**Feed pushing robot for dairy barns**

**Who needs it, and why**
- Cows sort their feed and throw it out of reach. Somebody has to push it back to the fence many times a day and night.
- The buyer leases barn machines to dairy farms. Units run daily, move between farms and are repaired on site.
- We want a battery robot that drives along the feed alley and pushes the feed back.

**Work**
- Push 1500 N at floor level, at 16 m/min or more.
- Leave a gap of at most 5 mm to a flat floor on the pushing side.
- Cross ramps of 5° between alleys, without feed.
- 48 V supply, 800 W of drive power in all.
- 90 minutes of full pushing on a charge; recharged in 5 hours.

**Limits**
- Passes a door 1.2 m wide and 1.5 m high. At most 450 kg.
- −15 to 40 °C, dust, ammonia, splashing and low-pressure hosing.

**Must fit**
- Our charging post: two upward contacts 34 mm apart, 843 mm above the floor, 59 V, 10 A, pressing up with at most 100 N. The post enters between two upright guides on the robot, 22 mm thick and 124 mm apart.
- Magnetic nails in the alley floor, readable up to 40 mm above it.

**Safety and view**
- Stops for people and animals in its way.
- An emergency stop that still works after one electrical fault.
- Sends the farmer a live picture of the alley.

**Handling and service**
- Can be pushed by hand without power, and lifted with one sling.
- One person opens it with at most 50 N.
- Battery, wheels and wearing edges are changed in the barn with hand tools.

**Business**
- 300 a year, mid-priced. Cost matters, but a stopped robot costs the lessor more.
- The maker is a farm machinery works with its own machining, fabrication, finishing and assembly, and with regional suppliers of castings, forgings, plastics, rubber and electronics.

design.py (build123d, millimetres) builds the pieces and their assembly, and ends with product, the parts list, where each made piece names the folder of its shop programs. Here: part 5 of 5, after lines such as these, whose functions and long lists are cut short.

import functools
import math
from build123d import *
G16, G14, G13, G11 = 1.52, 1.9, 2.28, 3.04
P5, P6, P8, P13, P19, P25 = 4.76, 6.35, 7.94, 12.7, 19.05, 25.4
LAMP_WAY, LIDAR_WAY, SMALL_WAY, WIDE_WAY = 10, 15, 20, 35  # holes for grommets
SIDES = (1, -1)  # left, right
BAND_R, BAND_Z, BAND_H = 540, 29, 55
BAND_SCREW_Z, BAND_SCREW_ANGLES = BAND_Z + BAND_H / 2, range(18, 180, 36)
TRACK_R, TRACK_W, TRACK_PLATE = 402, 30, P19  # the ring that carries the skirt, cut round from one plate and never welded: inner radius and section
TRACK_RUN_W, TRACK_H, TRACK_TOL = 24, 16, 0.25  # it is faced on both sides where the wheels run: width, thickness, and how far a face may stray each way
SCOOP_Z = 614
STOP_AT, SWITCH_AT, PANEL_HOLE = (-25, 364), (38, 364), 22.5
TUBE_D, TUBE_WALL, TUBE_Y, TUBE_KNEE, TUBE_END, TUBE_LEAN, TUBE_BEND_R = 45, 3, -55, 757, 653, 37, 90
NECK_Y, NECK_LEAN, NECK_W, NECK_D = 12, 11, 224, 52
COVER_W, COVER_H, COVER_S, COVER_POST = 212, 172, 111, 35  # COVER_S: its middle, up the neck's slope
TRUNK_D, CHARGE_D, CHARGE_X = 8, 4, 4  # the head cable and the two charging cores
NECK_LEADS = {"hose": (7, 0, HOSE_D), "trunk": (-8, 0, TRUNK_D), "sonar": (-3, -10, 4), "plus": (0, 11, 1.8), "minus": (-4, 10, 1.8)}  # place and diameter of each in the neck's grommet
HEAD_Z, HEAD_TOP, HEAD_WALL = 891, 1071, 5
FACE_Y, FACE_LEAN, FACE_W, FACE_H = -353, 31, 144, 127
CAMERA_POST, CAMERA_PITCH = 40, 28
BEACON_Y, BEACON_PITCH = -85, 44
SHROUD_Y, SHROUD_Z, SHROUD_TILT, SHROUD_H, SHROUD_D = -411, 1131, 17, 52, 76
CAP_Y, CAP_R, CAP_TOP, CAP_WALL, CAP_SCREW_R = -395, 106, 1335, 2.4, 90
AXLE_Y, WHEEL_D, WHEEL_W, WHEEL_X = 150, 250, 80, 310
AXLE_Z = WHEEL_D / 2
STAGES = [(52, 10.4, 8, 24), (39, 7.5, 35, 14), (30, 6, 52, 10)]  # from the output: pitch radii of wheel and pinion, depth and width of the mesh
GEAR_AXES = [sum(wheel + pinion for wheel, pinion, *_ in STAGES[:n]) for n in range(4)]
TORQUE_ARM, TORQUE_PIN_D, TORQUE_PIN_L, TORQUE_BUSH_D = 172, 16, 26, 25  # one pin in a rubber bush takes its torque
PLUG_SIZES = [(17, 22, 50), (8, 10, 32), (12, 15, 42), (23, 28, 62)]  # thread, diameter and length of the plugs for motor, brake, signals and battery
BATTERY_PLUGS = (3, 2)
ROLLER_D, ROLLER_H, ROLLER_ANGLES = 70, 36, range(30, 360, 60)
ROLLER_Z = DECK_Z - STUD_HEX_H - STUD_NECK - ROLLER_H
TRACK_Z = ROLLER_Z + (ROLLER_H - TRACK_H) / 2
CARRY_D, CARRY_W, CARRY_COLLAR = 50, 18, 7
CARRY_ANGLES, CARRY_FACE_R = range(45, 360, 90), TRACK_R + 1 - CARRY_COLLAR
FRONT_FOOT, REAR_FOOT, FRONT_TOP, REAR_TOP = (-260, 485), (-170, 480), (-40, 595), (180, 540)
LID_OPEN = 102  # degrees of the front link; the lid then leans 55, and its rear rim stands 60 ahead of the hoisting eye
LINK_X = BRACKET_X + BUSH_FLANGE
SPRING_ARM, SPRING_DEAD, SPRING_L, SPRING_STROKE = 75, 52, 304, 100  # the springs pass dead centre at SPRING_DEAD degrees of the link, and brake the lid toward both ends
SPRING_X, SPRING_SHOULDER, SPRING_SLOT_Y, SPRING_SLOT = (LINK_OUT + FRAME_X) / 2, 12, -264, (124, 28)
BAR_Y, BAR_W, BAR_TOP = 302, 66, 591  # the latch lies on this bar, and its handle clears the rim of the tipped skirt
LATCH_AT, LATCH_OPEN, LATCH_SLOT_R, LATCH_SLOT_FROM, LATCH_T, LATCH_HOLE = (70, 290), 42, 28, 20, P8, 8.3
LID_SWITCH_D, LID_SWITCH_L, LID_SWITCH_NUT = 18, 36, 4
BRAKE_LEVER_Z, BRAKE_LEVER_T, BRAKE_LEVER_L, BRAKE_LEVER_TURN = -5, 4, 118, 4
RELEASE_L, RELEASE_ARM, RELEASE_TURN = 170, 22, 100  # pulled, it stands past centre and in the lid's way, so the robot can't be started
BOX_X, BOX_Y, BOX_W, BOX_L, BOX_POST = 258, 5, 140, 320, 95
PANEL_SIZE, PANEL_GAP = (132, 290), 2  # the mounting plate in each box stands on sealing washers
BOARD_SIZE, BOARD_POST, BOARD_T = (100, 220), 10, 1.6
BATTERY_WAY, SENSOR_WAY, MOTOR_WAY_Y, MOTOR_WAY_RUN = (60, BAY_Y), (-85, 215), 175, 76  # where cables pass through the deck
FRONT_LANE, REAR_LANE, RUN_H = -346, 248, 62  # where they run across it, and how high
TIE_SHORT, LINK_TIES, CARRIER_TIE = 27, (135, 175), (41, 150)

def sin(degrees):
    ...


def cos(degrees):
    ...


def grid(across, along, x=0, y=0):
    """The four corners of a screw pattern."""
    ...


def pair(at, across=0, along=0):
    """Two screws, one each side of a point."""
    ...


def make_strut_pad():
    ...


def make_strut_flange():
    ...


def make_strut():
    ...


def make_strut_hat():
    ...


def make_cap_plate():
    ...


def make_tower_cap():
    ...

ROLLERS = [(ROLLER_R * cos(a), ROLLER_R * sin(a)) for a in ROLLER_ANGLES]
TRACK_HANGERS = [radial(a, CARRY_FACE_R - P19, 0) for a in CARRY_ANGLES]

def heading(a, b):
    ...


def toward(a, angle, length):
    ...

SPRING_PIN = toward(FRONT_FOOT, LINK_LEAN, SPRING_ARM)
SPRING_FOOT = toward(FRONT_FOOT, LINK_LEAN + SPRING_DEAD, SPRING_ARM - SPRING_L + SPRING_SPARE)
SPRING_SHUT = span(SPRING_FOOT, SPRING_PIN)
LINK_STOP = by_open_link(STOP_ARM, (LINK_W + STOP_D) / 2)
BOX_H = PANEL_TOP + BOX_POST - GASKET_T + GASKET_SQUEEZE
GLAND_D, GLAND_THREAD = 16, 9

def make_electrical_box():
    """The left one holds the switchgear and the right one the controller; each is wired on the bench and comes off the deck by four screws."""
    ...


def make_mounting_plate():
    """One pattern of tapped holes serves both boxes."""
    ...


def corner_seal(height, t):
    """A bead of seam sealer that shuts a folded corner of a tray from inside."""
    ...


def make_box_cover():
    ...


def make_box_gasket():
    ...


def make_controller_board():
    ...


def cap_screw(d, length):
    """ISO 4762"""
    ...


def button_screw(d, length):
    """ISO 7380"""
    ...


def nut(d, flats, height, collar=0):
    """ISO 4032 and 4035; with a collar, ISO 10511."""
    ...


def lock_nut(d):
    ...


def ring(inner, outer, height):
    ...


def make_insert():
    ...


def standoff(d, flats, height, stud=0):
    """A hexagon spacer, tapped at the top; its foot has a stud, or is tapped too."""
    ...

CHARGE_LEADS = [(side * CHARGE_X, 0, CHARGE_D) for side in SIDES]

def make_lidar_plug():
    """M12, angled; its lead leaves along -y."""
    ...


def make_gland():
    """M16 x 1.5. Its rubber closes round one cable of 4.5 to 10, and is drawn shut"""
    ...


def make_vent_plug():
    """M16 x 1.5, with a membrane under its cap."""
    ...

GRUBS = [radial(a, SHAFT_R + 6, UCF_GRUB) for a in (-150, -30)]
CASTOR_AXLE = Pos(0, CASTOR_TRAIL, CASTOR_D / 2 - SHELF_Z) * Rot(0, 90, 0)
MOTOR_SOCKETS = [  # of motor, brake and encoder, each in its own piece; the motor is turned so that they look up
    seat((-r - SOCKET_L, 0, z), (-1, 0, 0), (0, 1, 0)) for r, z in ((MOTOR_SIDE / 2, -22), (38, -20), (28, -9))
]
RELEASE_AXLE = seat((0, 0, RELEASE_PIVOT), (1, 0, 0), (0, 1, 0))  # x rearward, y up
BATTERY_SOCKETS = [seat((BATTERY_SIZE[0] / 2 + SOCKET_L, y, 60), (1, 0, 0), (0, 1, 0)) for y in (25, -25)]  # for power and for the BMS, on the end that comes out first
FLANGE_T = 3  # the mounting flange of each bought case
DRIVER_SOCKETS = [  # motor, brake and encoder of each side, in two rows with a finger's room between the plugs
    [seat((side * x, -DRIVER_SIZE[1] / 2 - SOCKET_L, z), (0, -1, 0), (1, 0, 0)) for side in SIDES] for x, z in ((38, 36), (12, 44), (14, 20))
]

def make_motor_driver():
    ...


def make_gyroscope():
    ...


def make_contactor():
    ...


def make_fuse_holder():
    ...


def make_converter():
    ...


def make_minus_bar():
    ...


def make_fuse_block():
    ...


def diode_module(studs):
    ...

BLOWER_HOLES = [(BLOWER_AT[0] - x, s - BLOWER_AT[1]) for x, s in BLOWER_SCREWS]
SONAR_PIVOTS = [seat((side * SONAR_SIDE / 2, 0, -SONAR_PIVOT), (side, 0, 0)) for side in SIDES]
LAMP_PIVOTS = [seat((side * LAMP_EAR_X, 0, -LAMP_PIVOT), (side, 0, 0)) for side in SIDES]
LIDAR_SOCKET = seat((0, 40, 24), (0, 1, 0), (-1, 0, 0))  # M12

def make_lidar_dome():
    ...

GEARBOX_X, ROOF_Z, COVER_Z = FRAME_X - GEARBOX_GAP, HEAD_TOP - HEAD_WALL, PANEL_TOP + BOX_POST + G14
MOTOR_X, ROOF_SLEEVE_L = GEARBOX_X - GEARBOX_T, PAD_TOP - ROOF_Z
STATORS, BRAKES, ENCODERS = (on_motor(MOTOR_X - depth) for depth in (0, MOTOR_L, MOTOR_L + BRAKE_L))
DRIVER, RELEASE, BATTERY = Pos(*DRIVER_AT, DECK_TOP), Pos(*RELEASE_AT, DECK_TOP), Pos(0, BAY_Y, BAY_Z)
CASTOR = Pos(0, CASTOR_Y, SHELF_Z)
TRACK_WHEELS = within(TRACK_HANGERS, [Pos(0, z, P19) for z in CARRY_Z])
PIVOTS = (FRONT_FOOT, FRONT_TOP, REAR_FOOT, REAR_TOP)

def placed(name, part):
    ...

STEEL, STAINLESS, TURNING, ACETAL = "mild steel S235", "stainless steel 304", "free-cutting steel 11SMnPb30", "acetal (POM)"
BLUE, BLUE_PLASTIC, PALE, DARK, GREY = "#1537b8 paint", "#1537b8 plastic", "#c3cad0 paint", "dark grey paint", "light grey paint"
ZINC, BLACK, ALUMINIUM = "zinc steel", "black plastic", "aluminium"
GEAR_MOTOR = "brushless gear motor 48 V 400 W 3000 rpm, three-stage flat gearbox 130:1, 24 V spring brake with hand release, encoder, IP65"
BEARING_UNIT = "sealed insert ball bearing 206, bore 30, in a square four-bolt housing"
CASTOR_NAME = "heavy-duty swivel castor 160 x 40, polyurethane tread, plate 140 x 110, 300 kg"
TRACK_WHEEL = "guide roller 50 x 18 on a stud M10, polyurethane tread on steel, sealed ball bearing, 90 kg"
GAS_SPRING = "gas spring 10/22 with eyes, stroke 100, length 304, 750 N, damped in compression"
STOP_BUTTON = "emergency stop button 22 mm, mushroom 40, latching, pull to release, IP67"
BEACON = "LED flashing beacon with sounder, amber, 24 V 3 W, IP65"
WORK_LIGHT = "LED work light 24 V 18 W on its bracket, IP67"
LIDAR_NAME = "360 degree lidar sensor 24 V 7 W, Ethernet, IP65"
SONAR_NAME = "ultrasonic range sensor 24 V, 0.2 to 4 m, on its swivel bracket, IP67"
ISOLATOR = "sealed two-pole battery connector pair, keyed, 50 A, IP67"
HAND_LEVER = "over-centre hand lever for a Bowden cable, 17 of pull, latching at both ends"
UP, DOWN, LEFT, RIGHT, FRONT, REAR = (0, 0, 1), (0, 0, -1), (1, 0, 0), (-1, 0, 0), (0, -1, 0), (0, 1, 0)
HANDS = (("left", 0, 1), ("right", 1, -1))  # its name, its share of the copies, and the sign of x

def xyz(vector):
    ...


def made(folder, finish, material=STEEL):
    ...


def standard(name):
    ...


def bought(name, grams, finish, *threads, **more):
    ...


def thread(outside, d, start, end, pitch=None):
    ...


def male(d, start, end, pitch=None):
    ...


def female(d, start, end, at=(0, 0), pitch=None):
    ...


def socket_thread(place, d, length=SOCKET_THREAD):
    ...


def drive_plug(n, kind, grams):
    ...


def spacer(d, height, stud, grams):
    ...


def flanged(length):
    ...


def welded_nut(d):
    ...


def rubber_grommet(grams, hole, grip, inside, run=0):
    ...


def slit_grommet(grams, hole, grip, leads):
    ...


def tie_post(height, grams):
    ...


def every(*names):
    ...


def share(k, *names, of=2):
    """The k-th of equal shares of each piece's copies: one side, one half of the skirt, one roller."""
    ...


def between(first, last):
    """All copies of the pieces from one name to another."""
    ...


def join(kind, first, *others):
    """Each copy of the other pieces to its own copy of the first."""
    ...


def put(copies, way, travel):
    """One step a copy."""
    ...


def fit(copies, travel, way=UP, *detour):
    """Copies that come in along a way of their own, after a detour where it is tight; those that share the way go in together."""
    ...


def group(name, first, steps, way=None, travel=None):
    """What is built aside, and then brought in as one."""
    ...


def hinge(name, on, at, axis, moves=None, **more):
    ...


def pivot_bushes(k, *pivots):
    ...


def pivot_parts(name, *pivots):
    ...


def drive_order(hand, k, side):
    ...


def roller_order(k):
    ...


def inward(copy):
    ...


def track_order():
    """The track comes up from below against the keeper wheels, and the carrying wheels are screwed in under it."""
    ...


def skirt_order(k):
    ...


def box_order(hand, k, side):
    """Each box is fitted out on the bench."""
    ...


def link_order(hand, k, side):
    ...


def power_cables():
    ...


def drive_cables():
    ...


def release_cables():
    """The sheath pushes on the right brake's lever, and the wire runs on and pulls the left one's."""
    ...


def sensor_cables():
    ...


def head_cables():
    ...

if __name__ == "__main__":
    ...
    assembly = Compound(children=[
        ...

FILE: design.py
        *placed("Lidar dome", make_lidar_dome()),  # Lidar dome
        *placed("Lidar screw", cap_screw(3, 10)),  # Lidar screw
        *placed("Lidar plug", make_lidar_plug()),  # Lidar plug
        *placed("Strut pad", make_strut_pad()),  # Strut pad
        *placed("Strut flange", make_strut_flange()),  # Strut flange
        *placed("Strut", make_strut()),  # Strut
        *placed("Strut hat", make_strut_hat()),  # Strut hat
        *placed("Hat screw", button_screw(6, 16)),  # Hat screw
        *placed("Hat nut", lock_nut(6)),  # Hat nut
        *placed("Roof screw", button_screw(6, 25)),  # Roof screw
        *placed("Roof washer", ring(6.4, 12, 1)),  # Roof washer
        *placed("Roof nut", lock_nut(6)),  # Roof nut
        *placed("Cap plate", make_cap_plate()),  # Cap plate
        *placed("Cap plate screw", button_screw(5, 10)),  # Cap plate screw
        *placed("Tower cap", make_tower_cap()),  # Tower cap
        *placed("Cap insert", make_insert()),  # Cap insert
        *placed("Cap screw", cap_screw(4, 8)),  # Cap screw
        *placed("Electrical box", make_electrical_box()),  # Electrical box
        *placed("Corner seal", corner_seal(BOX_H, G14)),  # Corner seal
        *placed("Floor washer", ring(5.3, 14, PANEL_GAP)),  # Floor washer
        *placed("Mounting plate", make_mounting_plate()),  # Mounting plate
        *placed("Box screw", cap_screw(5, 16)),  # Box screw
        *placed("Box standoff", standoff(5, 8, BOX_POST, 6)),  # Box standoff
        *placed("Box gasket", make_box_gasket()),  # Box gasket
        *placed("Box cover", make_box_cover()),  # Box cover
        *placed("Sealing washer", ring(5.3, 10, 1)),  # Sealing washer
        *placed("Box cover screw", button_screw(5, 10)),  # Box cover screw
        *placed("Cable gland", make_gland()),  # Cable gland
        *placed("Vent plug", make_vent_plug()),  # Vent plug
        *placed("Gland nut", nut(GLAND_D, 22, 5)),  # Gland nut
        *placed("Contactor", make_contactor()),  # Contactor
        *placed("Fuse holder", make_fuse_holder()),  # Fuse holder
        *placed("Converter", make_converter()),  # Converter
        *placed("Minus bar", make_minus_bar()),  # Minus bar
        *placed("Fuse block", make_fuse_block()),  # Fuse block
        *placed("Diode module", diode_module(3)),  # Diode module
        *placed("Charge diode", diode_module(3)),  # Charge diode
        *placed("Switchgear screw", cap_screw(4, 8)),  # Switchgear screw
        *placed("Board standoff", standoff(3, 5.5, BOARD_POST, 6)),  # Board standoff
        *placed("Controller board", make_controller_board()),  # Controller board
        *placed("Board screw", cap_screw(3, 6)),  # Board screw
        *placed("Motor driver", make_motor_driver()),  # Motor driver
        *placed("Driver screw", cap_screw(5, 10)),  # Driver screw
        *placed("Gyroscope", make_gyroscope()),  # Gyroscope
        *placed("Gyroscope screw", cap_screw(4, 10)),  # Gyroscope screw
    ])

    track_wheels = [f"{job} wheel {k + 1}" for k in range(len(TRACK_HANGERS)) for job in ("carrying", "keeper")]
    latch = every("Latch lever", "Latch magnet", "Magnet screw")
    bodies = {
        "frame": ["Deck-1"],
        "castor swivel": ["Castor fork-1"],
        "castor wheel": ["Castor wheel-1"],
        "skirt": between("Skirt track", "Band screw"),
        **{f"roller {k + 1}": share(k, "Skirt roller", "Roller bearing outer", of=len(ROLLERS)) for k in range(len(ROLLERS))},
        **{wheel: [copy] for wheel, copy in zip(track_wheels, every("Track wheel"))},
        "lid": [copy for copy in between("Carrier plate", "Cap screw") if copy not in (*latch, "Stop head-1")] + [copy for name in ("Pivot shim", "Pivot screw", "Pivot nut") for copy in pivot_parts(name, FRONT_TOP, REAR_TOP)],
        "latch": latch,
        "brake release": ["Release handle-1"],
        "stop button": ["Stop head-1"],
    }
    joints = [
        hinge("castor swivel", "frame", CASTOR.position, UP),
        hinge("castor wheel", "castor swivel", (CASTOR * CASTOR_AXLE).position, LEFT),
        hinge("skirt", "frame", (0, 0, TRACK_Z), UP),
        *[hinge(f"roller {k + 1}", "frame", (*p, ROLLER_Z), UP) for k, p in enumerate(ROLLERS)],
        *[hinge(wheel, "frame", place.position, Plane(place).z_dir) for wheel, place in zip(track_wheels, TRACK_WHEELS)],
        hinge("lid", "frame", (LINK_X, *FRONT_FOOT), LEFT, "left front link", range=[0, LID_OPEN], after={"latch": -LATCH_OPEN}),
        hinge("lid tilt", "left front link", (LINK_X, *FRONT_TOP), LEFT, "lid"),
        hinge("right front link", "frame", (-LINK_X, *FRONT_FOOT), LEFT),
        hinge("latch", "lid", (*LATCH_AT, BAR_TOP), UP, range=[-LATCH_OPEN, 0], holds_by=["Latch washer-1", "Latch lever-1"]),
        hinge("brake release", "frame", (RELEASE * RELEASE_AXLE).position, RIGHT, range=[0, RELEASE_TURN], after={"latch": -LATCH_OPEN, "lid": LID_OPEN}, holds_by=["Release base-1", "Release handle-1"]),
        {"name": "stop button", "type": "slide", "on": "lid", "moves": "stop button", "at": [*STOP_AT, SCOOP_Z], "axis": UP, "range": [-5, 0], "holds_by": ["Stop body-1", "Stop head-1"]},
    ]
    loops = [{"between": ["right front link", "lid"], "at": [-LINK_X, *FRONT_TOP], "axis": LEFT}]
    couples = [{"follows": f"roller {k + 1}", "drive": "skirt", "between": [roller, "Skirt track-1"], "friction": True, "ratio": 2 * TRACK_R / ROLLER_D} for k, roller in enumerate(every("Skirt roller"))]
    couples += [
        {"follows": wheel, "drive": "skirt", "between": [*bodies[wheel], "Skirt track-1"], "friction": True, "ratio": -(2 * (CARRY_FACE_R + CARRY_COLLAR) + CARRY_W) / CARRY_D} for wheel in track_wheels[::2]
    ]
    drives = []
    for hand, k, side in HANDS:
        train = [(f"{hand} wheel", "Gearbox output"), (f"{hand} slow shaft", "Slow countershaft"), (f"{hand} fast shaft", "Fast countershaft"), (f"{hand} rotor", "Motor rotor")]
        for (body, piece), y in zip(train, GEAR_AXES):
            bodies[body] = share(k, piece)
            joints.append(hinge(body, "frame", (side * GEARBOX_X, AXLE_Y + y, AXLE_Z), LEFT))
        for (slow, wheel), (fast, pinion), (big, small, *_) in zip(train, train[1:], STAGES):
            couples.append({"follows": fast, "drive": slow, "ratio": -big / small, "between": share(k, pinion, wheel), "unit": True})
        bodies[f"{hand} wheel"] += share(k, "Bearing ring", "Bearing grub screw", "Drive shaft", "Shaft sleeve", "Gearbox key", "Hub key", "Wheel hub", "End washer", "Locking washer", "End screw", "Wheel disc", "Wheel barrel", "Tyre", "Wheel washer", "Wheel screw")
        drives.append({"joint": f"{hand} wheel", "by": share(k, "Motor stator", "Motor rotor"), "rated": 130, "peak": 260, "speed": 138, "brake": True})
        bodies[f"{hand} brake lever"] = share(k, "Brake lever")
        joints.append(hinge(f"{hand} brake lever", "frame", (BRAKES[k] * Pos(0, 0, BRAKE_LEVER_Z)).position, (0, -side, 0), range=[0, BRAKE_LEVER_TURN]))
        couples.append({"follows": f"{hand} brake lever", "drive": "brake release", "ratio": BRAKE_LEVER_TURN / RELEASE_TURN, "cable": True})
        bodies[f"{hand} front link"] = share(k, "Front link", "Link tie") + pivot_bushes(k, FRONT_FOOT, FRONT_TOP) + share(k, "Spring post", "Spring screw", of=4)
        bodies[f"{hand} rear link"] = share(k, "Rear link") + pivot_bushes(k, REAR_FOOT, REAR_TOP)
        bodies[f"{hand} spring tube"], bodies[f"{hand} spring rod"] = share(k, "Gas spring tube"), share(k, "Gas spring rod")
        joints += [
            hinge(f"{hand} rear link", "frame", (side * LINK_X, *REAR_FOOT), LEFT),
            hinge(f"{hand} spring tube", f"{hand} front link", (side * SPRING_X, *SPRING_PIN), LEFT),
            {"name": f"{hand} spring rod", "type": "slide", "on": f"{hand} spring tube", "moves": f"{hand} spring rod", "at": [side * SPRING_X, *SPRING_PIN], "axis": xyz((0, *toward((0, 0), heading(SPRING_PIN, SPRING_FOOT), 1))), "range": [SPRING_L - SPRING_STROKE - SPRING_SHUT, SPRING_L - SPRING_SHUT]},
        ]
        loops += [
            {"between": [f"{hand} rear link", "lid"], "at": [side * LINK_X, *REAR_TOP], "axis": LEFT},
            {"between": [f"{hand} spring rod", "frame"], "at": [side * SPRING_X, *SPRING_FOOT], "axis": LEFT},
        ]

    # Screws without a lock nut or a locking washer go in with thread locker, which is not listed
    joins = [
        *[[member, plate, "weld"] for plate in every("Side plate") for member in between("Front bulkhead", "Castor plate")],
        *[[post, member, "weld"] for post, member in zip(every("Spring post"), every("Front link", "Side plate"))],
        *join("weld", "Deck", "Hoist post"),
        *join("glue", "Battery bar", "Battery pad"),
        *join("press", "Side plate", "Torque bush"),
        *join("press", "Torque bush", "Torque pin"),
        *join("weld", "Wheel barrel", "Wheel disc"),
        *join("overmould", "Wheel barrel", "Tyre"),
        *join("press", "Skirt roller", "Roller bearing outer"),
        *join("weld", "Skirt panel", "Skirt hoop", "Skirt rim", "Skirt rib", "Upper splice"),  # each splice is tacked to one half, and screwed to both
        *join("weld", "Skirt rib", "Rib foot"),
        *join("weld", "Skirt hoop", "Lower ring", "Lower splice"),
        *[[bush, f"{name} link-{k + 1}", "press"] for k in (0, 1) for name, ends in (("Front", PIVOTS[:2]), ("Rear", PIVOTS[2:])) for bush in pivot_bushes(k, *ends)],
        *join("weld", "Carrier plate", "Carrier cheek", "Carrier rib", "Mast post"),
        *join("weld", "Carrier bar", "Carrier cheek"),
        *join("weld", "Foot plate", "Mast tube", "Gusset", "Left neck side", "Right neck side", "Neck front", "Neck back"),  # the neck's four upright seams are welded too
        *join("weld", "Head plate", "Mast tube", "Left neck side", "Right neck side", "Neck front", "Neck back", "Beam", "Port housing", "Cross plate", "Guide pin", "Vision nut"),
        *join("weld", "Port housing", "Beam", "Insulator nut"),
        *join("weld", "Mast tube", "Beam", "Gusset"),
        *join("weld", "Neck front", "Gusset"),
        *join("glue", "Head plate", "Window", "Air outlet", "Head gasket", "Face gasket"),
        *join("glue", "Foot plate", "Foot gasket"),
        *join("press", "Foot plate", "Foot grommet"),
        *join("press", "Head plate", "Head grommet", "Neck grommet"),
        *join("glue", "Neck cover", "Filter mat", "Neck corner seal"),
        *join("glue", "Neck back", "Neck gasket"),
        *join("crimp", "Head casing", "Rivet nut"),
        *join("weld", "Tower", "Tower foot", "Tower top"),
        *join("weld", "Tower foot", "Tower nut"),
        *join("weld", "Lidar shroud", "Tower foot", "Lidar seat"),
        *join("weld", "Strut", "Strut flange", "Strut hat"),
        *join("press", "Tower cap", "Cap insert"),  # the inserts are melted in hot
        *join("glue", "Box cover", "Box gasket"),
        *join("glue", "Electrical box", "Corner seal"),
    ]

    # To change the battery or a wheel, open the lid, part the battery's plug on the deck, take out the seams' screws and those of three ribs, and draw that half of the skirt off the track.
    # With the two round plugs unscrewed from its end and the left bar off, the pack slides out bare.
    order = [
        {"put": ["Side plate-2"]},
        *put(between("Front bulkhead", "Castor plate") + ["Side plate-1"], LEFT, 420), *fit(every("Spring post")[2:], 12),
        {"put": between("Castor top", "Castor wheel"), "from": DOWN, "travel": 150},
        *fit(every("Castor screw")[2:], 21), *[step for screw, side in zip(every("Castor screw"), SIDES) for step in fit([screw], 21, UP, (side * 30, 0, 0), (0, 0, -160))],
        *fit(every("Sensor tie"), 12, UP, (0, 0, -150)),
        *[step for k in (0, 1) for step in [*put(share(k, "Sensor bracket"), DOWN, 60), *fit(share(k, "Sensor bracket screw"), 60, UP, (0, 0, -60)), *put(share(k, "Magnetic sensor"), DOWN, 20)]],
        *fit(every("Sensor screw"), 35), *fit(every("Sensor nut"), 12, UP, (0, 40, 0), (0, 0, -80)),
        *[step for hand in HANDS for step in drive_order(*hand)],
        *fit([copy for name in ("Motor plug", "Brake plug", "Encoder plug") for copy in every(name)[:2]], 80),
        *put(every("Counterweight"), UP, 240), *fit(every("Weight screw"), 110),
        *put(["Battery-1"], LEFT, 450),
        *[step for hand, k, side in HANDS for step in group(f"{hand} battery bar", share(k, "Battery bar"), fit(share(k, "Battery pad"), 10, DOWN), (side, 0, 0), 20)],
        *fit(every("Battery bar screw", "Pack plug", "BMS plug", "Side grommet"), 25),
        *group("deck", ["Deck-1"], [
            *fit(every("Hoist post"), 15), *track_order(),
            *[step for k in range(len(ROLLERS)) for step in roller_order(k)], *fit(every("Stud washer"), 10), *fit(every("Stud screw"), 30),
        ], UP, 100),
        *fit(every("Deck screw", "Hoisting eye", "Deck grommet", "Oval grommet", "Deck tie"), 35),
        {"put": every("Battery socket", "Battery plug"), "from": UP, "travel": 30}, *fit(every("Battery socket screw"), 30),
        *[step for hand in HANDS for step in box_order(*hand)],
        *[step for hand, k, _ in HANDS for step in group(f"{hand} box cover", share(k, "Box cover"), put(share(k, "Box gasket"), DOWN, 20), UP, 30)],
        *fit(every("Sealing washer"), 10), *fit(every("Box cover screw"), 15),
        *fit(every("Left link bracket", "Right link bracket", "Rest post", "Catch post", "Motor driver", "Gyroscope"), 160), {"put": every("Release base", "Release handle"), "from": UP, "travel": 160},
        *group("lid switch", ["Switch post-1"], [*fit(every("Lid switch"), 40), *fit(every("Lid switch nut"), 25)], UP, 160),
        *fit(every("Post washer"), 10), *fit(every("Bracket screw", "Post screw", "Driver screw", "Gyroscope screw", "Rubber buffer", "Switch post screw", "Release screw"), 30), *fit(every("Buffer nut"), 20),
        *fit([copy for name in ("Motor plug", "Brake plug", "Encoder plug") for copy in every(name)[2:]], 12), *fit(every("Stop buffer"), 10), *fit(every("Link stop"), 35),
        *[step for hand in HANDS for step in link_order(*hand)],
        *fit(pivot_parts("Pivot shim", FRONT_FOOT, REAR_FOOT), 10), *fit(pivot_parts("Pivot screw", FRONT_FOOT, REAR_FOOT), 35),
        *fit(pivot_parts("Pivot nut", FRONT_FOOT, REAR_FOOT, LINK_STOP), 12),
        *[{"put": share(k, "Gas spring tube", "Gas spring rod"), "path": [[0, -30, 0], xyz((0, *toward((0, 0), heading(SPRING_FOOT, SPRING_PIN), 300)))]} for k in (0, 1)],
        *fit(every("Spring screw"), 28),
        {"group": "carrier", "steps": [
            {"put": ["Carrier plate-1"]}, *put(every("Carrier cheek", "Carrier rib"), DOWN, 30), *put(every("Carrier bar"), UP, 30), *fit(every("Mast post"), 15),
            *fit(every("Latch lever"), 10), *fit(every("Latch washer"), 10), *fit(every("Latch screw", "Latch stop"), 35), *fit(every("Latch nut", "Latch magnet"), 20), *fit(every("Magnet screw"), 20),
            *fit(every("Carrier tie", "Mast plug"), 15), *fit(every("Mast plug screw"), 15),
        ]},
        {"put": ["@carrier"], "path": [[0, 20, 0], [0, 0, 150]]},
        *[step for name, travel in (("Pivot shim", 10), ("Pivot screw", 35)) for _, k, side in HANDS for step in fit(pivot_parts(name, FRONT_TOP, REAR_TOP)[k::2], travel, UP, (0, 40, 0), (side * 300, 0, 0))],
        *fit(pivot_parts("Pivot nut", FRONT_TOP, REAR_TOP), 12, UP, (0, 0, -30), (0, 500, 0)),
        *fit(every("Skirt shim"), 10), *skirt_order(0), *skirt_order(1),
        *fit(every("Upper splice screw"), 15), *[step for copy in every("Rib washer") for step in fit([copy], 10, UP, inward(copy) * 27, (0, 0, 200))], *fit(every("Rib screw"), 210),
        *fit(every("Wear strip"), 560, REAR), *fit(every("Band sleeve"), 10), *fit(every("Band"), 560, REAR), *fit(every("Band screw", "Lower splice screw"), 30),
        *group("lid", ["Lid-1"], [*fit(every("Guard seal"), 10), *fit(every("Stop guard", "Main switch"), 40), *fit(every("Stop body", "Stop head"), 65), *fit(every("Contact block"), 20, DOWN), *fit(every("Switch nut"), 35)], UP, 120),
        *fit(every("Lid sleeve"), 40), *fit(every("Lid washer"), 35), *fit(every("Lid screw"), 45),
        *group("mast", ["Head plate-1"], [
            *put(every("Mast tube", "Guide pin", "Cross plate", "Vision nut"), DOWN, 60), *group("port", ["Port housing-1"], fit(every("Insulator nut"), 30), DOWN, 60),
            {"put": ["Beam-1"], "path": [[0, 0, -30], [0, -30, 0], [0, 0, -20]]},
            *put(every("Neck front", "Left neck side", "Right neck side", "Neck back"), REAR, 100), *put(every("Gusset"), LEFT, 40),
            *put(every("Foot plate"), (0, -sin(TUBE_LEAN), -cos(TUBE_LEAN)), 60), *fit(every("Foot grommet", "Head grommet", "Neck grommet", "Sonar grommet"), 15),
            *group("charging port", ["Insulator-1"], [
                *fit(every("Contact strip"), 10), *fit(every("Contact screw"), 40),
                *[step for name in ("Contact sleeve", "Contact washer", "Contact nut", "Ring terminal", "Contact spring washer", "Contact lock nut") for step in fit(every(name), 35)],
            ], DOWN, 70),
            *fit(every("Insulator screw"), 30, UP, (0, -250, 0)),
            *fit(every("Window"), 20, DOWN), *fit(every("Air outlet"), 20), *fit(every("Head gasket"), 20, UP, (0, 30, 0)), *fit(every("Face gasket"), 3, DOWN, (0, 0, 120)),
            *group("camera", ["Camera carrier-1"], [*fit(every("Camera", "Camera standoff"), 10), *fit(every("Camera screw", "Carrier screw"), 15)], (0, cos(FACE_LEAN), sin(FACE_LEAN)), 40),
            *fit(every("Face screw"), 15), *fit(every("Vision box"), 20), *fit(every("Vision box screw"), 15),
            *fit(every("Blower"), 70), *fit(every("Blower screw"), 15),
            *group("casing", ["Head casing-1"], [
                *fit(every("Rivet nut"), 20), *fit(every("Backing plate"), 12, DOWN, (0, 60, 0), (0, 0, -25), (0, 70, 0), (0, 0, -170)), *fit(every("Roof sleeve"), 12),
                *fit(every("Beacon grommet"), 12), *fit(every("Beacon base", "Beacon lens", "Roof cap seal", "Tower pad", "Strut pad", "Lamp pad"), 30), *fit(every("Roof cap"), 10),
                *fit(every("Beacon screw", "Roof cap screw"), 25), *fit(every("Roof cap nut"), 12),
                {"put": every("Lamp bracket", "Lamp housing", "Lamp lens"), "from": UP, "travel": 20}, *fit(every("Lamp screw"), 12),
                *fit(every("Roof washer")[:2], 10), *fit(every("Roof screw")[:2] + every("Lamp grommet"), 30), *fit(every("Roof nut")[:2], 14, UP, (0, 110, 0), (0, 0, -180)),
                *group("tower", ["Tower-1"], [
                    *put(every("Tower top"), UP, 20), *group("tower foot", ["Tower foot-1"], fit(every("Tower nut"), 70), FRONT, 100),
                    *group("shroud", ["Lidar shroud-1"], fit(every("Lidar seat"), 50), (0, -sin(SHROUD_TILT), cos(SHROUD_TILT)), 60),
                    *fit(every("Lidar base", "Lidar dome"), 50), *fit(every("Lidar screw"), 15), *fit(every("Lidar plug"), 50),
                ], UP, 30),
                *group("strut", ["Strut-1"], [*put(every("Strut flange"), DOWN, 20), *put(every("Strut hat"), FRONT, 20)], UP, 150),
                *fit(every("Roof washer")[2:], 10), *fit(every("Hat screw") + every("Roof screw")[2:], 27), *fit(every("Roof nut")[2:] + every("Hat nut", "Tower screw", "Lidar grommet"), 25),
                *fit(every("Cap plate"), 20), *fit(every("Cap plate screw"), 15),
                *group("cap", ["Tower cap-1"], fit(every("Cap insert"), 12), UP, 30), *fit(every("Cap screw"), 12),
            ], UP, 130),
            *fit(every("Head screw")[:2], 30, UP, (0, 120, 0)), *fit(every("Head screw")[2:4], 90, UP, (0, -120, 0)), *fit(every("Head screw")[4:], 30), *fit(every("Neck standoff"), 12),
            *fit(every("Neck gasket"), 45), *group("neck cover", ["Neck cover-1"], fit(every("Neck corner seal", "Filter mat"), 40), (0, cos(NECK_LEAN), sin(NECK_LEAN)), 45), *fit(every("Neck cover screw"), 12),
            {"put": every("Sonar bracket", "Sonar"), "from": REAR, "travel": 50}, *fit(every("Sonar screw"), 12), *fit(every("Sonar bracket screw"), 50), *fit(every("Foot gasket"), 20, DOWN),
        ], UP, 40),
        *fit(every("Foot screw"), 25),
    ]

    product = {
        "name": "Barn feed pushing robot",
        "yearly": 300,
        "pieces": {
            "Side plate": made("side_plate", DARK),
            "Front bulkhead": made("front_bulkhead", DARK),
            "Middle bulkhead": made("middle_bulkhead", DARK),
            "Tail plate": made("tail_plate", DARK),
            "Battery floor": made("battery_floor", DARK),
            "Drive shelf": made("drive_shelf", DARK),
            "Castor plate": made("castor_plate", DARK),
            "Counterweight": made("counterweight", DARK),
            "Weight screw": standard("ISO4762 M10x100"),
            "Sensor bracket": made("sensor_bracket", "stainless steel", STAINLESS),
            "Sensor bracket screw": standard("ISO4762 M6x16"),
            "Magnetic sensor": bought("magnetic nail sensor bar, 16 Hall elements, 24 V, CAN, IP67", 320, BLACK),
            "Sensor screw": standard("ISO4762 M5x30"),
            "Sensor nut": {"bought": "ISO7040 M5"},
            "Sensor tie": tie_post(RUN_H, 3),
            "Battery": bought(
                "lithium battery pack 48 V 40 Ah with its own fuse, BMS on CAN, protection and thermistor, sealed case IP67", 19000, "#2c2f33 paint",
                *[socket_thread(place, PLUG_SIZES[n][0]) for place, n in zip(BATTERY_SOCKETS, BATTERY_PLUGS)],
            ),
            "Battery bar": made("battery_bar", DARK),
            "Battery pad": made("battery_pad", "black rubber", "rubber EPDM"),
            "Battery bar screw": standard("ISO4762 M8x20"),
            "Pack plug": drive_plug(BATTERY_PLUGS[0], "6 poles of 30 A, three for each core", 95),
            "BMS plug": drive_plug(BATTERY_PLUGS[1], "4 poles, shielded", 14),
            "Side grommet": rubber_grommet(8, WIDE_WAY, P19, WIDE_WAY - 5),
            "Deck": made("deck", DARK),
            "Deck screw": standard("ISO4762 M10x30"),
            "Deck grommet": rubber_grommet(5, WIDE_WAY, P8, WIDE_WAY - 5),
            "Oval grommet": rubber_grommet(12, WIDE_WAY, P8, WIDE_WAY - 5, MOTOR_WAY_RUN),
            "Deck tie": tie_post(RUN_H, 3),
            "Battery socket": bought(ISOLATOR, 35, "grey plastic"),
            "Battery plug": bought(ISOLATOR, 35, "grey plastic"),

            "Battery socket screw": standard("ISO4762 M3x25"),
            "Hoist post": made("hoist_post", DARK),
            "Hoisting eye": bought("eye bolt DIN 580 M16, 700 kg", 280, ZINC, male(16, 0, -27)),
            "Release base": bought(HAND_LEVER, 140, ALUMINIUM),
            "Release handle": bought(HAND_LEVER, 90, "#b3261e paint"),
            "Release screw": standard("ISO4762 M5x10"),
            "Castor top": bought(CASTOR_NAME, 723, ZINC),
            "Castor fork": bought(CASTOR_NAME, 912, ZINC),
            "Castor wheel": bought(CASTOR_NAME, 635, "#8a2a20 plastic"),
            "Castor screw": standard("ISO4762 M10x20"),
            "Gearbox case": bought(GEAR_MOTOR, 2600, ALUMINIUM, female(10, 0, -20, (TORQUE_ARM, 0))),
            "Gearbox output": bought(GEAR_MOTOR, 1700, "steel"),
            "Slow countershaft": bought(GEAR_MOTOR, 600, "steel"),
            "Fast countershaft": bought(GEAR_MOTOR, 260, "steel"),
            "Motor rotor": bought(GEAR_MOTOR, 700, "steel"),
            "Motor stator": bought(GEAR_MOTOR, 1500, "black paint", socket_thread(MOTOR_SOCKETS[0], PLUG_SIZES[0][0])),
            "Motor brake": bought(GEAR_MOTOR, 700, ZINC, socket_thread(MOTOR_SOCKETS[1], PLUG_SIZES[1][0])),
            "Brake lever": bought(GEAR_MOTOR, 70, ZINC),
            "Motor encoder": bought(GEAR_MOTOR, 80, BLACK, socket_thread(MOTOR_SOCKETS[2], PLUG_SIZES[2][0])),
            "Motor plug": drive_plug(0, "4 poles, 20 A", 35),
            "Brake plug": drive_plug(1, "3 poles, 4 A", 6),
            "Encoder plug": drive_plug(2, "12 poles, shielded", 14),
            "Torque bush": bought("flanged rubber bush 16 x 25 x 22, 80 Shore A", 9, "black rubber", material="rubber NR"),
            "Torque pin": bought("spacer sleeve 10.2 x 16 x 26, steel", 24, ZINC),
            "Torque washer": bought("large washer ISO 7093 M10", 12, ZINC),
            "Torque screw": standard("ISO4762 M10x45"),
            "Bearing hanger": made("bearing_hanger", DARK),
            "Hanger screw": standard("ISO4762 M10x45"),
            "Bearing housing": bought(BEARING_UNIT, 960, "#2f5a3c paint"),
            "Bearing ring": bought(BEARING_UNIT, 140, "steel", *[thread(False, 6, grub.position, (grub * Pos(0, 0, -6)).position) for grub in GRUBS]),
            "Bearing grub screw": {"bought": "ISO4026 M6x6"},
            "Bearing screw": standard("ISO4762 M10x30"),
            "Drive shaft": made("drive_shaft", ZINC, "steel C45"),
            "Shaft sleeve": bought("spacer sleeve 30.2 x 38 x 23, steel", 75, ZINC),
            "Gearbox key": bought("parallel key DIN 6885 A 8 x 7 x 40", 17, "steel"),
            "Hub key": bought("parallel key DIN 6885 A 8 x 7 x 40", 17, "steel"),
            "Wheel hub": made("wheel_hub", ZINC, "steel C45"),
            "End washer": made("end_washer", ZINC),
            "Locking washer": bought("wedge locking washer pair DIN 25201 M10", 2, ZINC),
            "End screw": standard("ISO4762 M10x25"),
            "Wheel disc": made("wheel_disc", DARK),
            "Wheel barrel": made("wheel_barrel", DARK),
            "Tyre": made("tyre", "black rubber", "rubber NR"),
            "Wheel washer": bought("wedge locking washer pair DIN 25201 M10", 2, ZINC),
            "Wheel screw": standard("ISO4762 M10x25"),
            "Roller stud": made("roller_stud", ZINC, TURNING),
            "Stud washer": {"bought": "ISO7089 M10"},
            "Stud screw": standard("ISO4762 M10x20"),
            "Skirt roller": made("skirt_roller", "white plastic", ACETAL),
            "Roller bearing inner": {"bought": "BEARING 6202"},
            "Roller bearing outer": {"bought": "BEARING 6202"},
            "Bearing spacer": bought("spacer sleeve 15.1 x 20 x 14, steel", 15, ZINC),
            "Circlip": bought("external circlip DIN 471 15 x 1", 0.7, "blackened steel", flexible=True),
            "Track hanger": made("track_hanger", ZINC),
            "Track hanger screw": standard("ISO4762 M8x20"),
            "Track wheel stud": bought(TRACK_WHEEL, 40, ZINC, male(10, 0, -16)),
            "Track wheel": bought(TRACK_WHEEL, 110, "#8a2a20 plastic"),
            "Skirt track": made("skirt_track", ZINC),
            "Upper splice": made("upper_splice", PALE),
            "Skirt panel": made("skirt_panel", PALE),
            "Skirt hoop": made("skirt_hoop", PALE),
            "Skirt rim": made("skirt_rim", PALE),
            "Lower ring": made("lower_ring", PALE),
            "Skirt rib": made("skirt_rib", PALE),
            "Rib foot": made("rib_foot", PALE),
            "Skirt shim": bought("large washer ISO 7093 M8", 6, ZINC),
            "Rib washer": bought("hardened clamping washer DIN 6340 M8", 11, ZINC),
            "Rib screw": standard("ISO4762 M8x25"),
            "Wear strip": made("wear_strip", "black rubber", "rubber NR"),
            "Band sleeve": bought("spacer sleeve 8.4 x 16 x 3.5, steel", 4, ZINC),
            "Band": made("band", PALE),
            "Lower splice": made("lower_splice", PALE),
            "Upper splice screw": flanged(12),
            "Lower splice screw": flanged(25),
            "Band screw": flanged(16),
            "Left link bracket": made("left_link_bracket", DARK),
            "Right link bracket": made("right_link_bracket", DARK),
            "Bracket screw": standard("ISO4762 M8x25"),
            "Rest post": made("rest_post", DARK),
            "Catch post": made("catch_post", DARK),
            "Post washer": {"bought": "ISO7089 M8"},
            "Post screw": standard("ISO4762 M8x16"),
            "Rubber buffer": bought("rubber buffer 30 x 20, stud M8 x 20", 35, "black rubber", male(8, 0, -20), material="rubber"),
            "Buffer nut": {"bought": "ISO7040 M8"},
            "Switch post": made("switch_post", DARK),
            "Switch post screw": standard("ISO4762 M5x10"),
            "Lid switch": bought("coded magnetic safety switch M18 x 1, two contacts, 24 V 1.5 A, on within 8, off beyond 15, IP67", 45, "#b3261e plastic", male(LID_SWITCH_D, -1, -LID_SWITCH_L, pitch=1)),
            "Lid switch nut": bought("panel nut M18 x 1", 6, ZINC, female(LID_SWITCH_D, 0, LID_SWITCH_NUT, pitch=1)),
            "Link stop": bought("shoulder screw ISO 7379 12 x 16, M10", 39, "blackened steel", male(10, 0, -16)),
            "Stop buffer": bought("rubber buffer ring 12 x 30 x 16, 70 Shore A", 10, "black rubber", material="rubber NR"),
            "Front link": made("front_link", DARK),
            "Rear link": made("rear_link", DARK),
            "Pivot bush": bought("flanged composite bush 12 x 14 x 7, PTFE lined", 3, "bronze"),
            "Link tie": tie_post(TIE_SHORT, 2),
            "Pivot shim": bought("shim washer DIN 988 12 x 18 x 0.2", 0.2, "steel"),
            "Pivot screw": bought("shoulder screw ISO 7379 12 x 16, M10", 39, "blackened steel", male(10, 0, -16)),
            "Pivot nut": {"bought": "ISO4035 M10"},
            "Gas spring tube": bought(GAS_SPRING, 148, "black paint"),
            "Gas spring rod": bought(GAS_SPRING, 113, "chrome"),
            "Spring post": made("spring_post", DARK),
            "Spring screw": bought("shoulder screw ISO 7379 8 x 12, M6", 12, "blackened steel", male(6, 0, -11)),
            "Carrier plate": made("carrier_plate", DARK),
            "Carrier cheek": made("carrier_cheek", DARK),
            "Carrier rib": made("carrier_rib", DARK),
            "Carrier bar": made("carrier_bar", DARK),
            "Mast post": made("mast_post", DARK),
            "Latch lever": made("latch_lever", ZINC),
            "Latch washer": {"bought": "DIN137 M8"},
            "Latch screw": standard("ISO4762 M8x30"),
            "Latch nut": {"bought": "ISO7040 M8"},
            "Latch stop": standard("ISO4762 M5x8"),
            "Latch magnet": bought("coded magnet 25 x 12 for a safety switch", 14, "#b3261e plastic"),
            "Magnet screw": {"bought": "ISO4762 M4x16", "finish": "stainless steel"},
            "Carrier tie": tie_post(TIE_SHORT, 2),
            "Mast plug": bought("sealed keyed connector pair in a screw-on holder, 4 poles, 80 V 16 A", 40, BLACK),
            "Mast plug screw": standard("ISO4762 M4x10"),
            "Lid": made("lid", BLUE_PLASTIC, "ABS"),
            "Lid sleeve": bought("spacer sleeve 6.2 x 8 x 4, steel", 0.6, ZINC),
            "Lid washer": bought("large washer ISO 7093 M6", 2.8, ZINC),
            "Lid screw": standard("ISO7380 M6x12"),
            "Guard seal": made("guard_seal", "black rubber", "rubber EPDM"),
            "Stop guard": made("stop_guard", "#f2c400 plastic", "ASA"),
            "Stop body": bought(STOP_BUTTON, 30, BLACK, male(22, 0, -20, pitch=1)),
            "Stop head": bought(STOP_BUTTON, 18, "#d3171e plastic"),
            "Main switch": bought("latching push button switch 22 mm, flat stainless head, 60 V 2 A, IP67", 35, "stainless steel", male(22, 0, -20, pitch=1)),
            "Switch nut": bought("panel nut M22 x 1", 6, ZINC, female(22, 0, 4, pitch=1)),
            "Contact block": bought("switch contact block with ring nut M22 x 1, two positively opening contacts, 60 V 2 A", 40, "grey plastic", female(22, 0, -18, pitch=1)),
            "Foot plate": made("foot_plate", BLUE),
            "Foot gasket": made("foot_gasket", "black foam", "foam"),
            "Foot screw": standard("ISO7380 M8x20"),
            "Foot grommet": slit_grommet(3, SMALL_WAY, P5, [(0, 0, TRUNK_D)]),
            "Mast tube": made("mast_tube", BLUE),
            "Gusset": made("gusset", BLUE),
            "Left neck side": made("left_neck_side", BLUE),
            "Right neck side": made("right_neck_side", BLUE),
            "Neck front": made("neck_front", BLUE),
            "Neck back": made("neck_back", BLUE),
            "Neck standoff": spacer(4, COVER_POST, 6, 11),
            "Neck gasket": made("neck_gasket", "black foam", "foam"),
            "Neck cover": made("neck_cover", BLUE),
            "Neck corner seal": bought("neutral silicone seam sealer", 1.4, "grey rubber", material="silicone"),
            "Filter mat": bought("filter mat G3, self-adhesive rim, 90 x 26 x 4", 0.5, "grey felt", material="felt"),
            "Neck cover screw": standard("ISO4762 M4x8"),
            "Sonar grommet": rubber_grommet(1, LAMP_WAY, P5, 4),
            "Blower": bought("radial blower fan 24 V 9 W with hose spigot", 110, BLACK, *[female(4, 0, 10, p) for p in BLOWER_HOLES]),
            "Blower screw": standard("ISO7380 M4x10"),
            "Head plate": made("head_plate", BLUE),
            "Vision nut": welded_nut(4),
            "Head grommet": slit_grommet(3, SMALL_WAY, G11, CHARGE_LEADS),
            "Neck grommet": slit_grommet(7, WIDE_WAY, G11, NECK_LEADS.values()),
            "Beam": made("beam", BLUE),
            "Port housing": made("port_housing", BLUE),
            "Insulator nut": welded_nut(5),
            "Cross plate": made("cross_plate", BLUE),
            "Guide pin": made("guide_pin", BLUE),
            "Insulator": made("insulator", "#3f9a6a plastic", ACETAL),
            "Insulator screw": standard("ISO4762 M5x20"),
            "Contact strip": made("contact_strip", "nickel", "copper"),
            "Contact screw": {"bought": "ISO10642 M5x35", "finish": "stainless steel"},
            "Contact sleeve": bought("spacer sleeve 5.2 x 10 x 14, brass", 6.8, "brass", material="brass C360"),
            "Contact washer": bought("large washer ISO 7093 M5, brass", 1.6, "brass", material="brass C260"),
            "Contact nut": {"bought": "ISO4032 M5", "finish": "brass"},
            "Ring terminal": bought("crimp ring terminal M5 for 2.5 mm2, tinned copper", 1.3, "nickel"),
            "Contact spring washer": bought("conical lock washer DIN 6796 M5, stainless steel, drawn pressed flat", 0.7, "stainless steel"),
            "Contact lock nut": {"bought": "ISO7040 M5"},
            "Window": made("window", "clear", "acrylic"),
            "Air outlet": made("air_outlet", "white plastic", "ASA"),
            "Camera standoff": spacer(5, CAMERA_POST, 0, 15),
            "Face screw": standard("ISO4762 M5x10"),
            "Camera carrier": made("camera_carrier", "black paint"),
            "Carrier screw": standard("ISO7380 M5x10"),
            "Camera": bought("camera module 2 MP 1/2.8 inch, 1080p, 87 degree lens, 5 V", 70, BLACK, *[female(3, 0, 8, p) for p in grid(CAMERA_PITCH, CAMERA_PITCH)]),
            "Camera screw": standard("ISO4762 M3x8"),
            "Vision box": bought("vision computer 24 V 20 W with wireless LAN, sealed case", 650, ALUMINIUM),
            "Vision box screw": standard("ISO4762 M4x12"),
            "Sonar bracket": bought(SONAR_NAME, 25, "black paint"),
            "Sonar": bought(SONAR_NAME, 45, BLACK, *[thread(False, 4, pivot.position, (pivot * Pos(0, 0, -8)).position) for pivot in SONAR_PIVOTS]),
            "Sonar screw": standard("ISO4762 M4x8"),
            "Sonar bracket screw": standard("ISO7380 M4x6"),
            "Head gasket": made("head_gasket", "black foam", "foam"),
            "Face gasket": made("face_gasket", "black foam", "foam"),
            "Head casing": made("head_casing", BLUE_PLASTIC, "HDPE"),
            "Rivet nut": bought("blind rivet nut M6, flat head, sheet 3-5.5, steel", 4.7, ZINC, female(6, -10, -16.5)),
            "Head screw": standard("ISO7380 M6x25"),
            "Backing plate": made("backing_plate", ZINC),
            "Roof sleeve": bought("spacer sleeve 6.4 x 10 x 7.5, steel", 2.7, ZINC),
            "Beacon lens": bought(BEACON, 30, "#f39a12 plastic"),
            "Beacon base": bought(BEACON, 90, BLACK, *[female(4, 0, 10, p) for p in pair((0, 0), along=BEACON_PITCH)]),
            "Beacon screw": standard("ISO7380 M4x12"),
            "Beacon grommet": rubber_grommet(1, LAMP_WAY, HEAD_WALL, 4),
            "Roof cap seal": made("roof_cap_seal", "black rubber", "rubber EPDM"),
            "Roof cap": made("roof_cap", BLUE),
            "Roof cap screw": standard("ISO7380 M4x20"),
            "Roof cap nut": {"bought": "ISO10511 M4"},
            "Lamp pad": made("lamp_pad", "black rubber", "rubber EPDM"),
            "Lamp bracket": bought(WORK_LIGHT, 70, "black paint"),
            "Lamp lens": bought(WORK_LIGHT, 30, "#e4e7ea plastic"),
            "Lamp housing": bought(WORK_LIGHT, 150, "black paint", *[thread(False, 5, pivot.position, (pivot * Pos(0, 0, -9)).position) for pivot in LAMP_PIVOTS]),
            "Lamp screw": standard("ISO7380 M5x8"),
            "Lamp grommet": rubber_grommet(1, LAMP_WAY, ROOF_SLEEVE_L + G11 + FLANGE_T, 3),
            "Tower pad": made("tower_pad", "black rubber", "rubber EPDM"),
            "Tower": made("tower", BLUE),
            "Tower foot": made("tower_foot", BLUE),
            "Tower nut": welded_nut(6),
            "Tower top": made("tower_top", BLUE),
            "Lidar shroud": made("lidar_shroud", BLUE),
            "Lidar seat": made("lidar_seat", BLUE),
            "Tower screw": standard("ISO7380 M6x20"),
            "Lidar grommet": rubber_grommet(3, LIDAR_WAY, ROOF_SLEEVE_L + 2 * G11, 4.5),
            "Lidar base": bought(LIDAR_NAME, 215, ALUMINIUM, socket_thread(LIDAR_SOCKET, 12, 6)),
            "Lidar dome": bought(LIDAR_NAME, 50, "#14323a plastic"),
            "Lidar screw": standard("ISO4762 M3x10"),
            "Lidar plug": bought("angled round plug M12 x 1, keyed, 12 poles, shielded, IP67", 25, "nickel", female(12, 0, -6, pitch=1)),
            "Strut pad": made("strut_pad", "black rubber", "rubber EPDM"),
            "Strut flange": made("strut_flange", BLUE),
            "Strut": made("strut", BLUE),
            "Strut hat": made("strut_hat", BLUE),
            "Hat screw": standard("ISO7380 M6x16"),
            "Hat nut": {"bought": "ISO7040 M6"},
            "Roof screw": standard("ISO7380 M6x25"),
            "Roof washer": bought("bonded sealing washer M6, stainless steel", 0.6, "stainless steel"),
            "Roof nut": {"bought": "ISO7040 M6"},
            "Cap plate": made("cap_plate", BLUE),
            "Cap plate screw": standard("ISO7380 M5x10"),
            "Tower cap": made("tower_cap", BLUE_PLASTIC, "ASA"),
            "Cap insert": {"bought": "INSERT M4x6"},
            "Cap screw": standard("ISO4762 M4x8"),
            "Electrical box": made("electrical_box", GREY),
            "Corner seal": bought("neutral silicone seam sealer", 4, "grey rubber", material="silicone"),
            "Floor washer": bought("EPDM-faced sealing washer 5.3 x 14 x 2, stainless steel", 1.3, "stainless steel"),
            "Mounting plate": made("mounting_plate", ZINC),
            "Box screw": standard("ISO4762 M5x16"),
            "Box standoff": spacer(5, BOX_POST, 6, 42),
            "Box gasket": made("box_gasket", "black foam", "foam"),
            "Box cover": made("box_cover", GREY),
            "Sealing washer": bought("bonded sealing washer M5, stainless steel", 0.4, "stainless steel"),
            "Box cover screw": standard("ISO7380 M5x10"),
            "Cable gland": bought("cable gland M16 x 1.5 for 4.5 to 10, nylon, IP68", 7, BLACK, male(GLAND_D, 0, -GLAND_THREAD, pitch=1.5)),
            "Vent plug": bought("pressure balancing plug M16 x 1.5, nylon, IP68", 4, "grey plastic", male(GLAND_D, 0, -GLAND_THREAD, pitch=1.5)),
            "Gland nut": bought("lock nut M16 x 1.5, nylon", 1.4, BLACK, female(GLAND_D, 0, 5, pitch=1.5)),
            "Contactor": bought("sealed DC contactor 60 V 50 A with mirror contact, electronic coil 20-60 V", 130, BLACK),
            "Fuse holder": bought("MIDI fuse holder with fuse, 70 V, 50 A for the drives, 20 A for charging", 45, BLACK),
            "Converter": bought("DC-DC converter 36-72 V to 24 V 10 A, potted", 290, ALUMINIUM),
            "Minus bar": bought("bus bar, three M5 studs, 100 A", 50, BLACK),
            "Fuse block": bought("five-way blade fuse holder with fuses, 80 V: 3 A main switch, 3 A pack sense and precharge, 3 A link sense, 10 A converter, 5 A wake", 35, BLACK),
            "Diode module": bought("dual diode module, common cathode, 200 V 2 x 30 A, insulated base", 30, BLACK),
            "Charge diode": bought("dual Schottky diode module, common cathode, 150 V 2 x 60 A, insulated base", 30, BLACK),
            "Switchgear screw": standard("ISO4762 M4x8"),
            "Board standoff": spacer(3, BOARD_POST, 6, 2),
            "Controller board": made("controller_board", "green", "FR4"),
            "Board screw": standard("ISO4762 M3x6"),
            "Motor driver": bought(
                "two-channel brushless motor driver 48 V, 2 x 30 A peak, CAN, torque-off input that also feeds its brake outputs, IP65", 880, ALUMINIUM,
                *[socket_thread(place, d) for row, (d, *_) in zip(DRIVER_SOCKETS, PLUG_SIZES) for place in row],
            ),
            "Driver screw": standard("ISO4762 M5x10"),
            "Gyroscope": bought("gyroscope and heading sensor 24 V, CAN, IP65", 120, "#b3261e paint"),
            "Gyroscope screw": standard("ISO4762 M4x10"),
        },
        "bodies": bodies,
        "joins": joins,
        "joints": joints,
        "loops": loops,
        "couples": couples,
        "stops": [
            {"joint": "lid", "at": 0, "between": ["Carrier bar-1", "Rubber buffer-1"]},
            {"joint": "lid", "at": LID_OPEN, "between": ["Front link-1", "Stop buffer-1"]},
            *[{"joint": "latch", "at": at, "between": ["Latch lever-1", "Latch stop-1"]} for at in (0, -LATCH_OPEN)],
            *[{"joint": "brake release", "at": at, "between": ["Release handle-1", "Release base-1"]} for at in (0, RELEASE_TURN)],
        ],
        "rolls": {"along": FRONT, "wheels": [["left wheel", "Tyre-1"], ["right wheel", "Tyre-2"], ["castor wheel", "Castor wheel-1"]]},
        "drives": drives,
        # 48 V, 50 A: battery > round plug on its end > plug on the deck > main fuse > main contactor > drive contactor > motor driver, on cores of 10 and 6 mm2.
        #   Pulled apart, the deck's plug isolates the pack, and the pack's half takes a service charger.
        #   Each driver channel (30 A peak; a motor takes 10 A, 20 A at peak) has its motor cable, its 24 V brake lead and its encoder and Hall lead.
        # Switching on, 48 V, 0.1 A: main fuse > 3 A fuse > main switch > main contactor's coil > minus bar.
        # Precharge, 1.2 A at most: main contactor > 3 A fuse > the board's relay and 47 ohms > 3 A fuse > the driver's capacitors.
        #   The drive contactor closes once they stand within 3 V of the pack, and only if its mirror contact showed it open.
        # Charging, 59 V, 10 A: contact strips > 2.5 mm2 cores down the mast > left mast plug > charge contactor > charge diode > 20 A fuse > battery.
        #   The diode keeps the pack off the strips, so they are dead off the charger, whatever the contactor does. The board closes that contactor
        #   when it reads the charger's voltage on them, and reads its mirror contact back.
        # Return, 10 A at most: motor driver > the charge diode's second half > 20 A fuse > battery. With the contactors open, the pack takes what the motors
        #   of a pushed or rolling robot generate.
        # 24 V, 10 A: converter > controller board. The converter is fed through one diode from the main contactor (10 A fuse) and through the other
        #   from the strips, ahead of the charge contactor (5 A fuse), so the charger wakes a robot whose pack has cut off.
        #   From the board's plugs, with CAN, each on its own fuse: driver, both magnetic sensors, gyroscope and the battery's BMS (0.5 A), and the head cable (4 A).
        #   Its low-side outputs work the drive and charge contactors through one eight-core cable; its 48 V plug reads pack, driver and strips.
        # Head, 24 V, 2.4 A: head cable > right mast plug > vision box, which feeds and reads camera, lidar, sonar, beacon, work light and blower.
        # There are two stop loops, each through one contact of the stop button and one of the lid switch, and both read by the board.
        #   One (1 A fuse) feeds the coils of the drive and charge contactors and of the precharge relay. The other (1 A, 2 A fuse) is the driver's
        #   torque-off input and the only supply of both brakes. Either one stops the robot, and the controller stays on.
        #   Without power the hand lever on the deck lifts both brakes, and the robot can be pushed.
        "cables": [*power_cables(), *drive_cables(), *sensor_cables(), *head_cables(), *release_cables()],
        "order": order,
        "show": [
            {"light": True, "seconds": 0.3},
            {"move": {"roll": 810, "skirt": 90}, "seconds": 2.7, "steady": True},
            {"move": {"roll": 630, "skirt": 70, "castor swivel": 180}, "seconds": 0.8},
            {"move": {"stop button": -5, "latch": -LATCH_OPEN}, "seconds": 0.4},
            {"move": {"lid": LID_OPEN}, "seconds": 1.2},
            {"move": {"brake release": RELEASE_TURN}, "seconds": 0.4},
            {"move": {"brake release": 0}, "seconds": 0.3},
            {"move": {"lid": 0}, "seconds": 1},
            {"move": {"stop button": 0, "latch": 0}, "seconds": 0.3},
        ],
        "tolerances": {
            "Skirt track": {"datums": [[TRACK_R + TRACK_RUN_W / 2, 0, 0]], "features": [{"at": [-TRACK_R - TRACK_RUN_W / 2, 0, z], "place": TRACK_TOL} for z in (0, TRACK_H)]},
        },
        "spec": {
            "grams": 410000, "size": [2 * BAND_R, 2 * BAND_R, CAP_TOP], "volts": 48, "watts": 800,
            "loads": [{"on": "Band-1", "newtons": 1500, "way": REAR, "at": [0, -BAND_R, BAND_SCREW_Z]}],  # the feed, at the most that the tyres can push
        },
    }
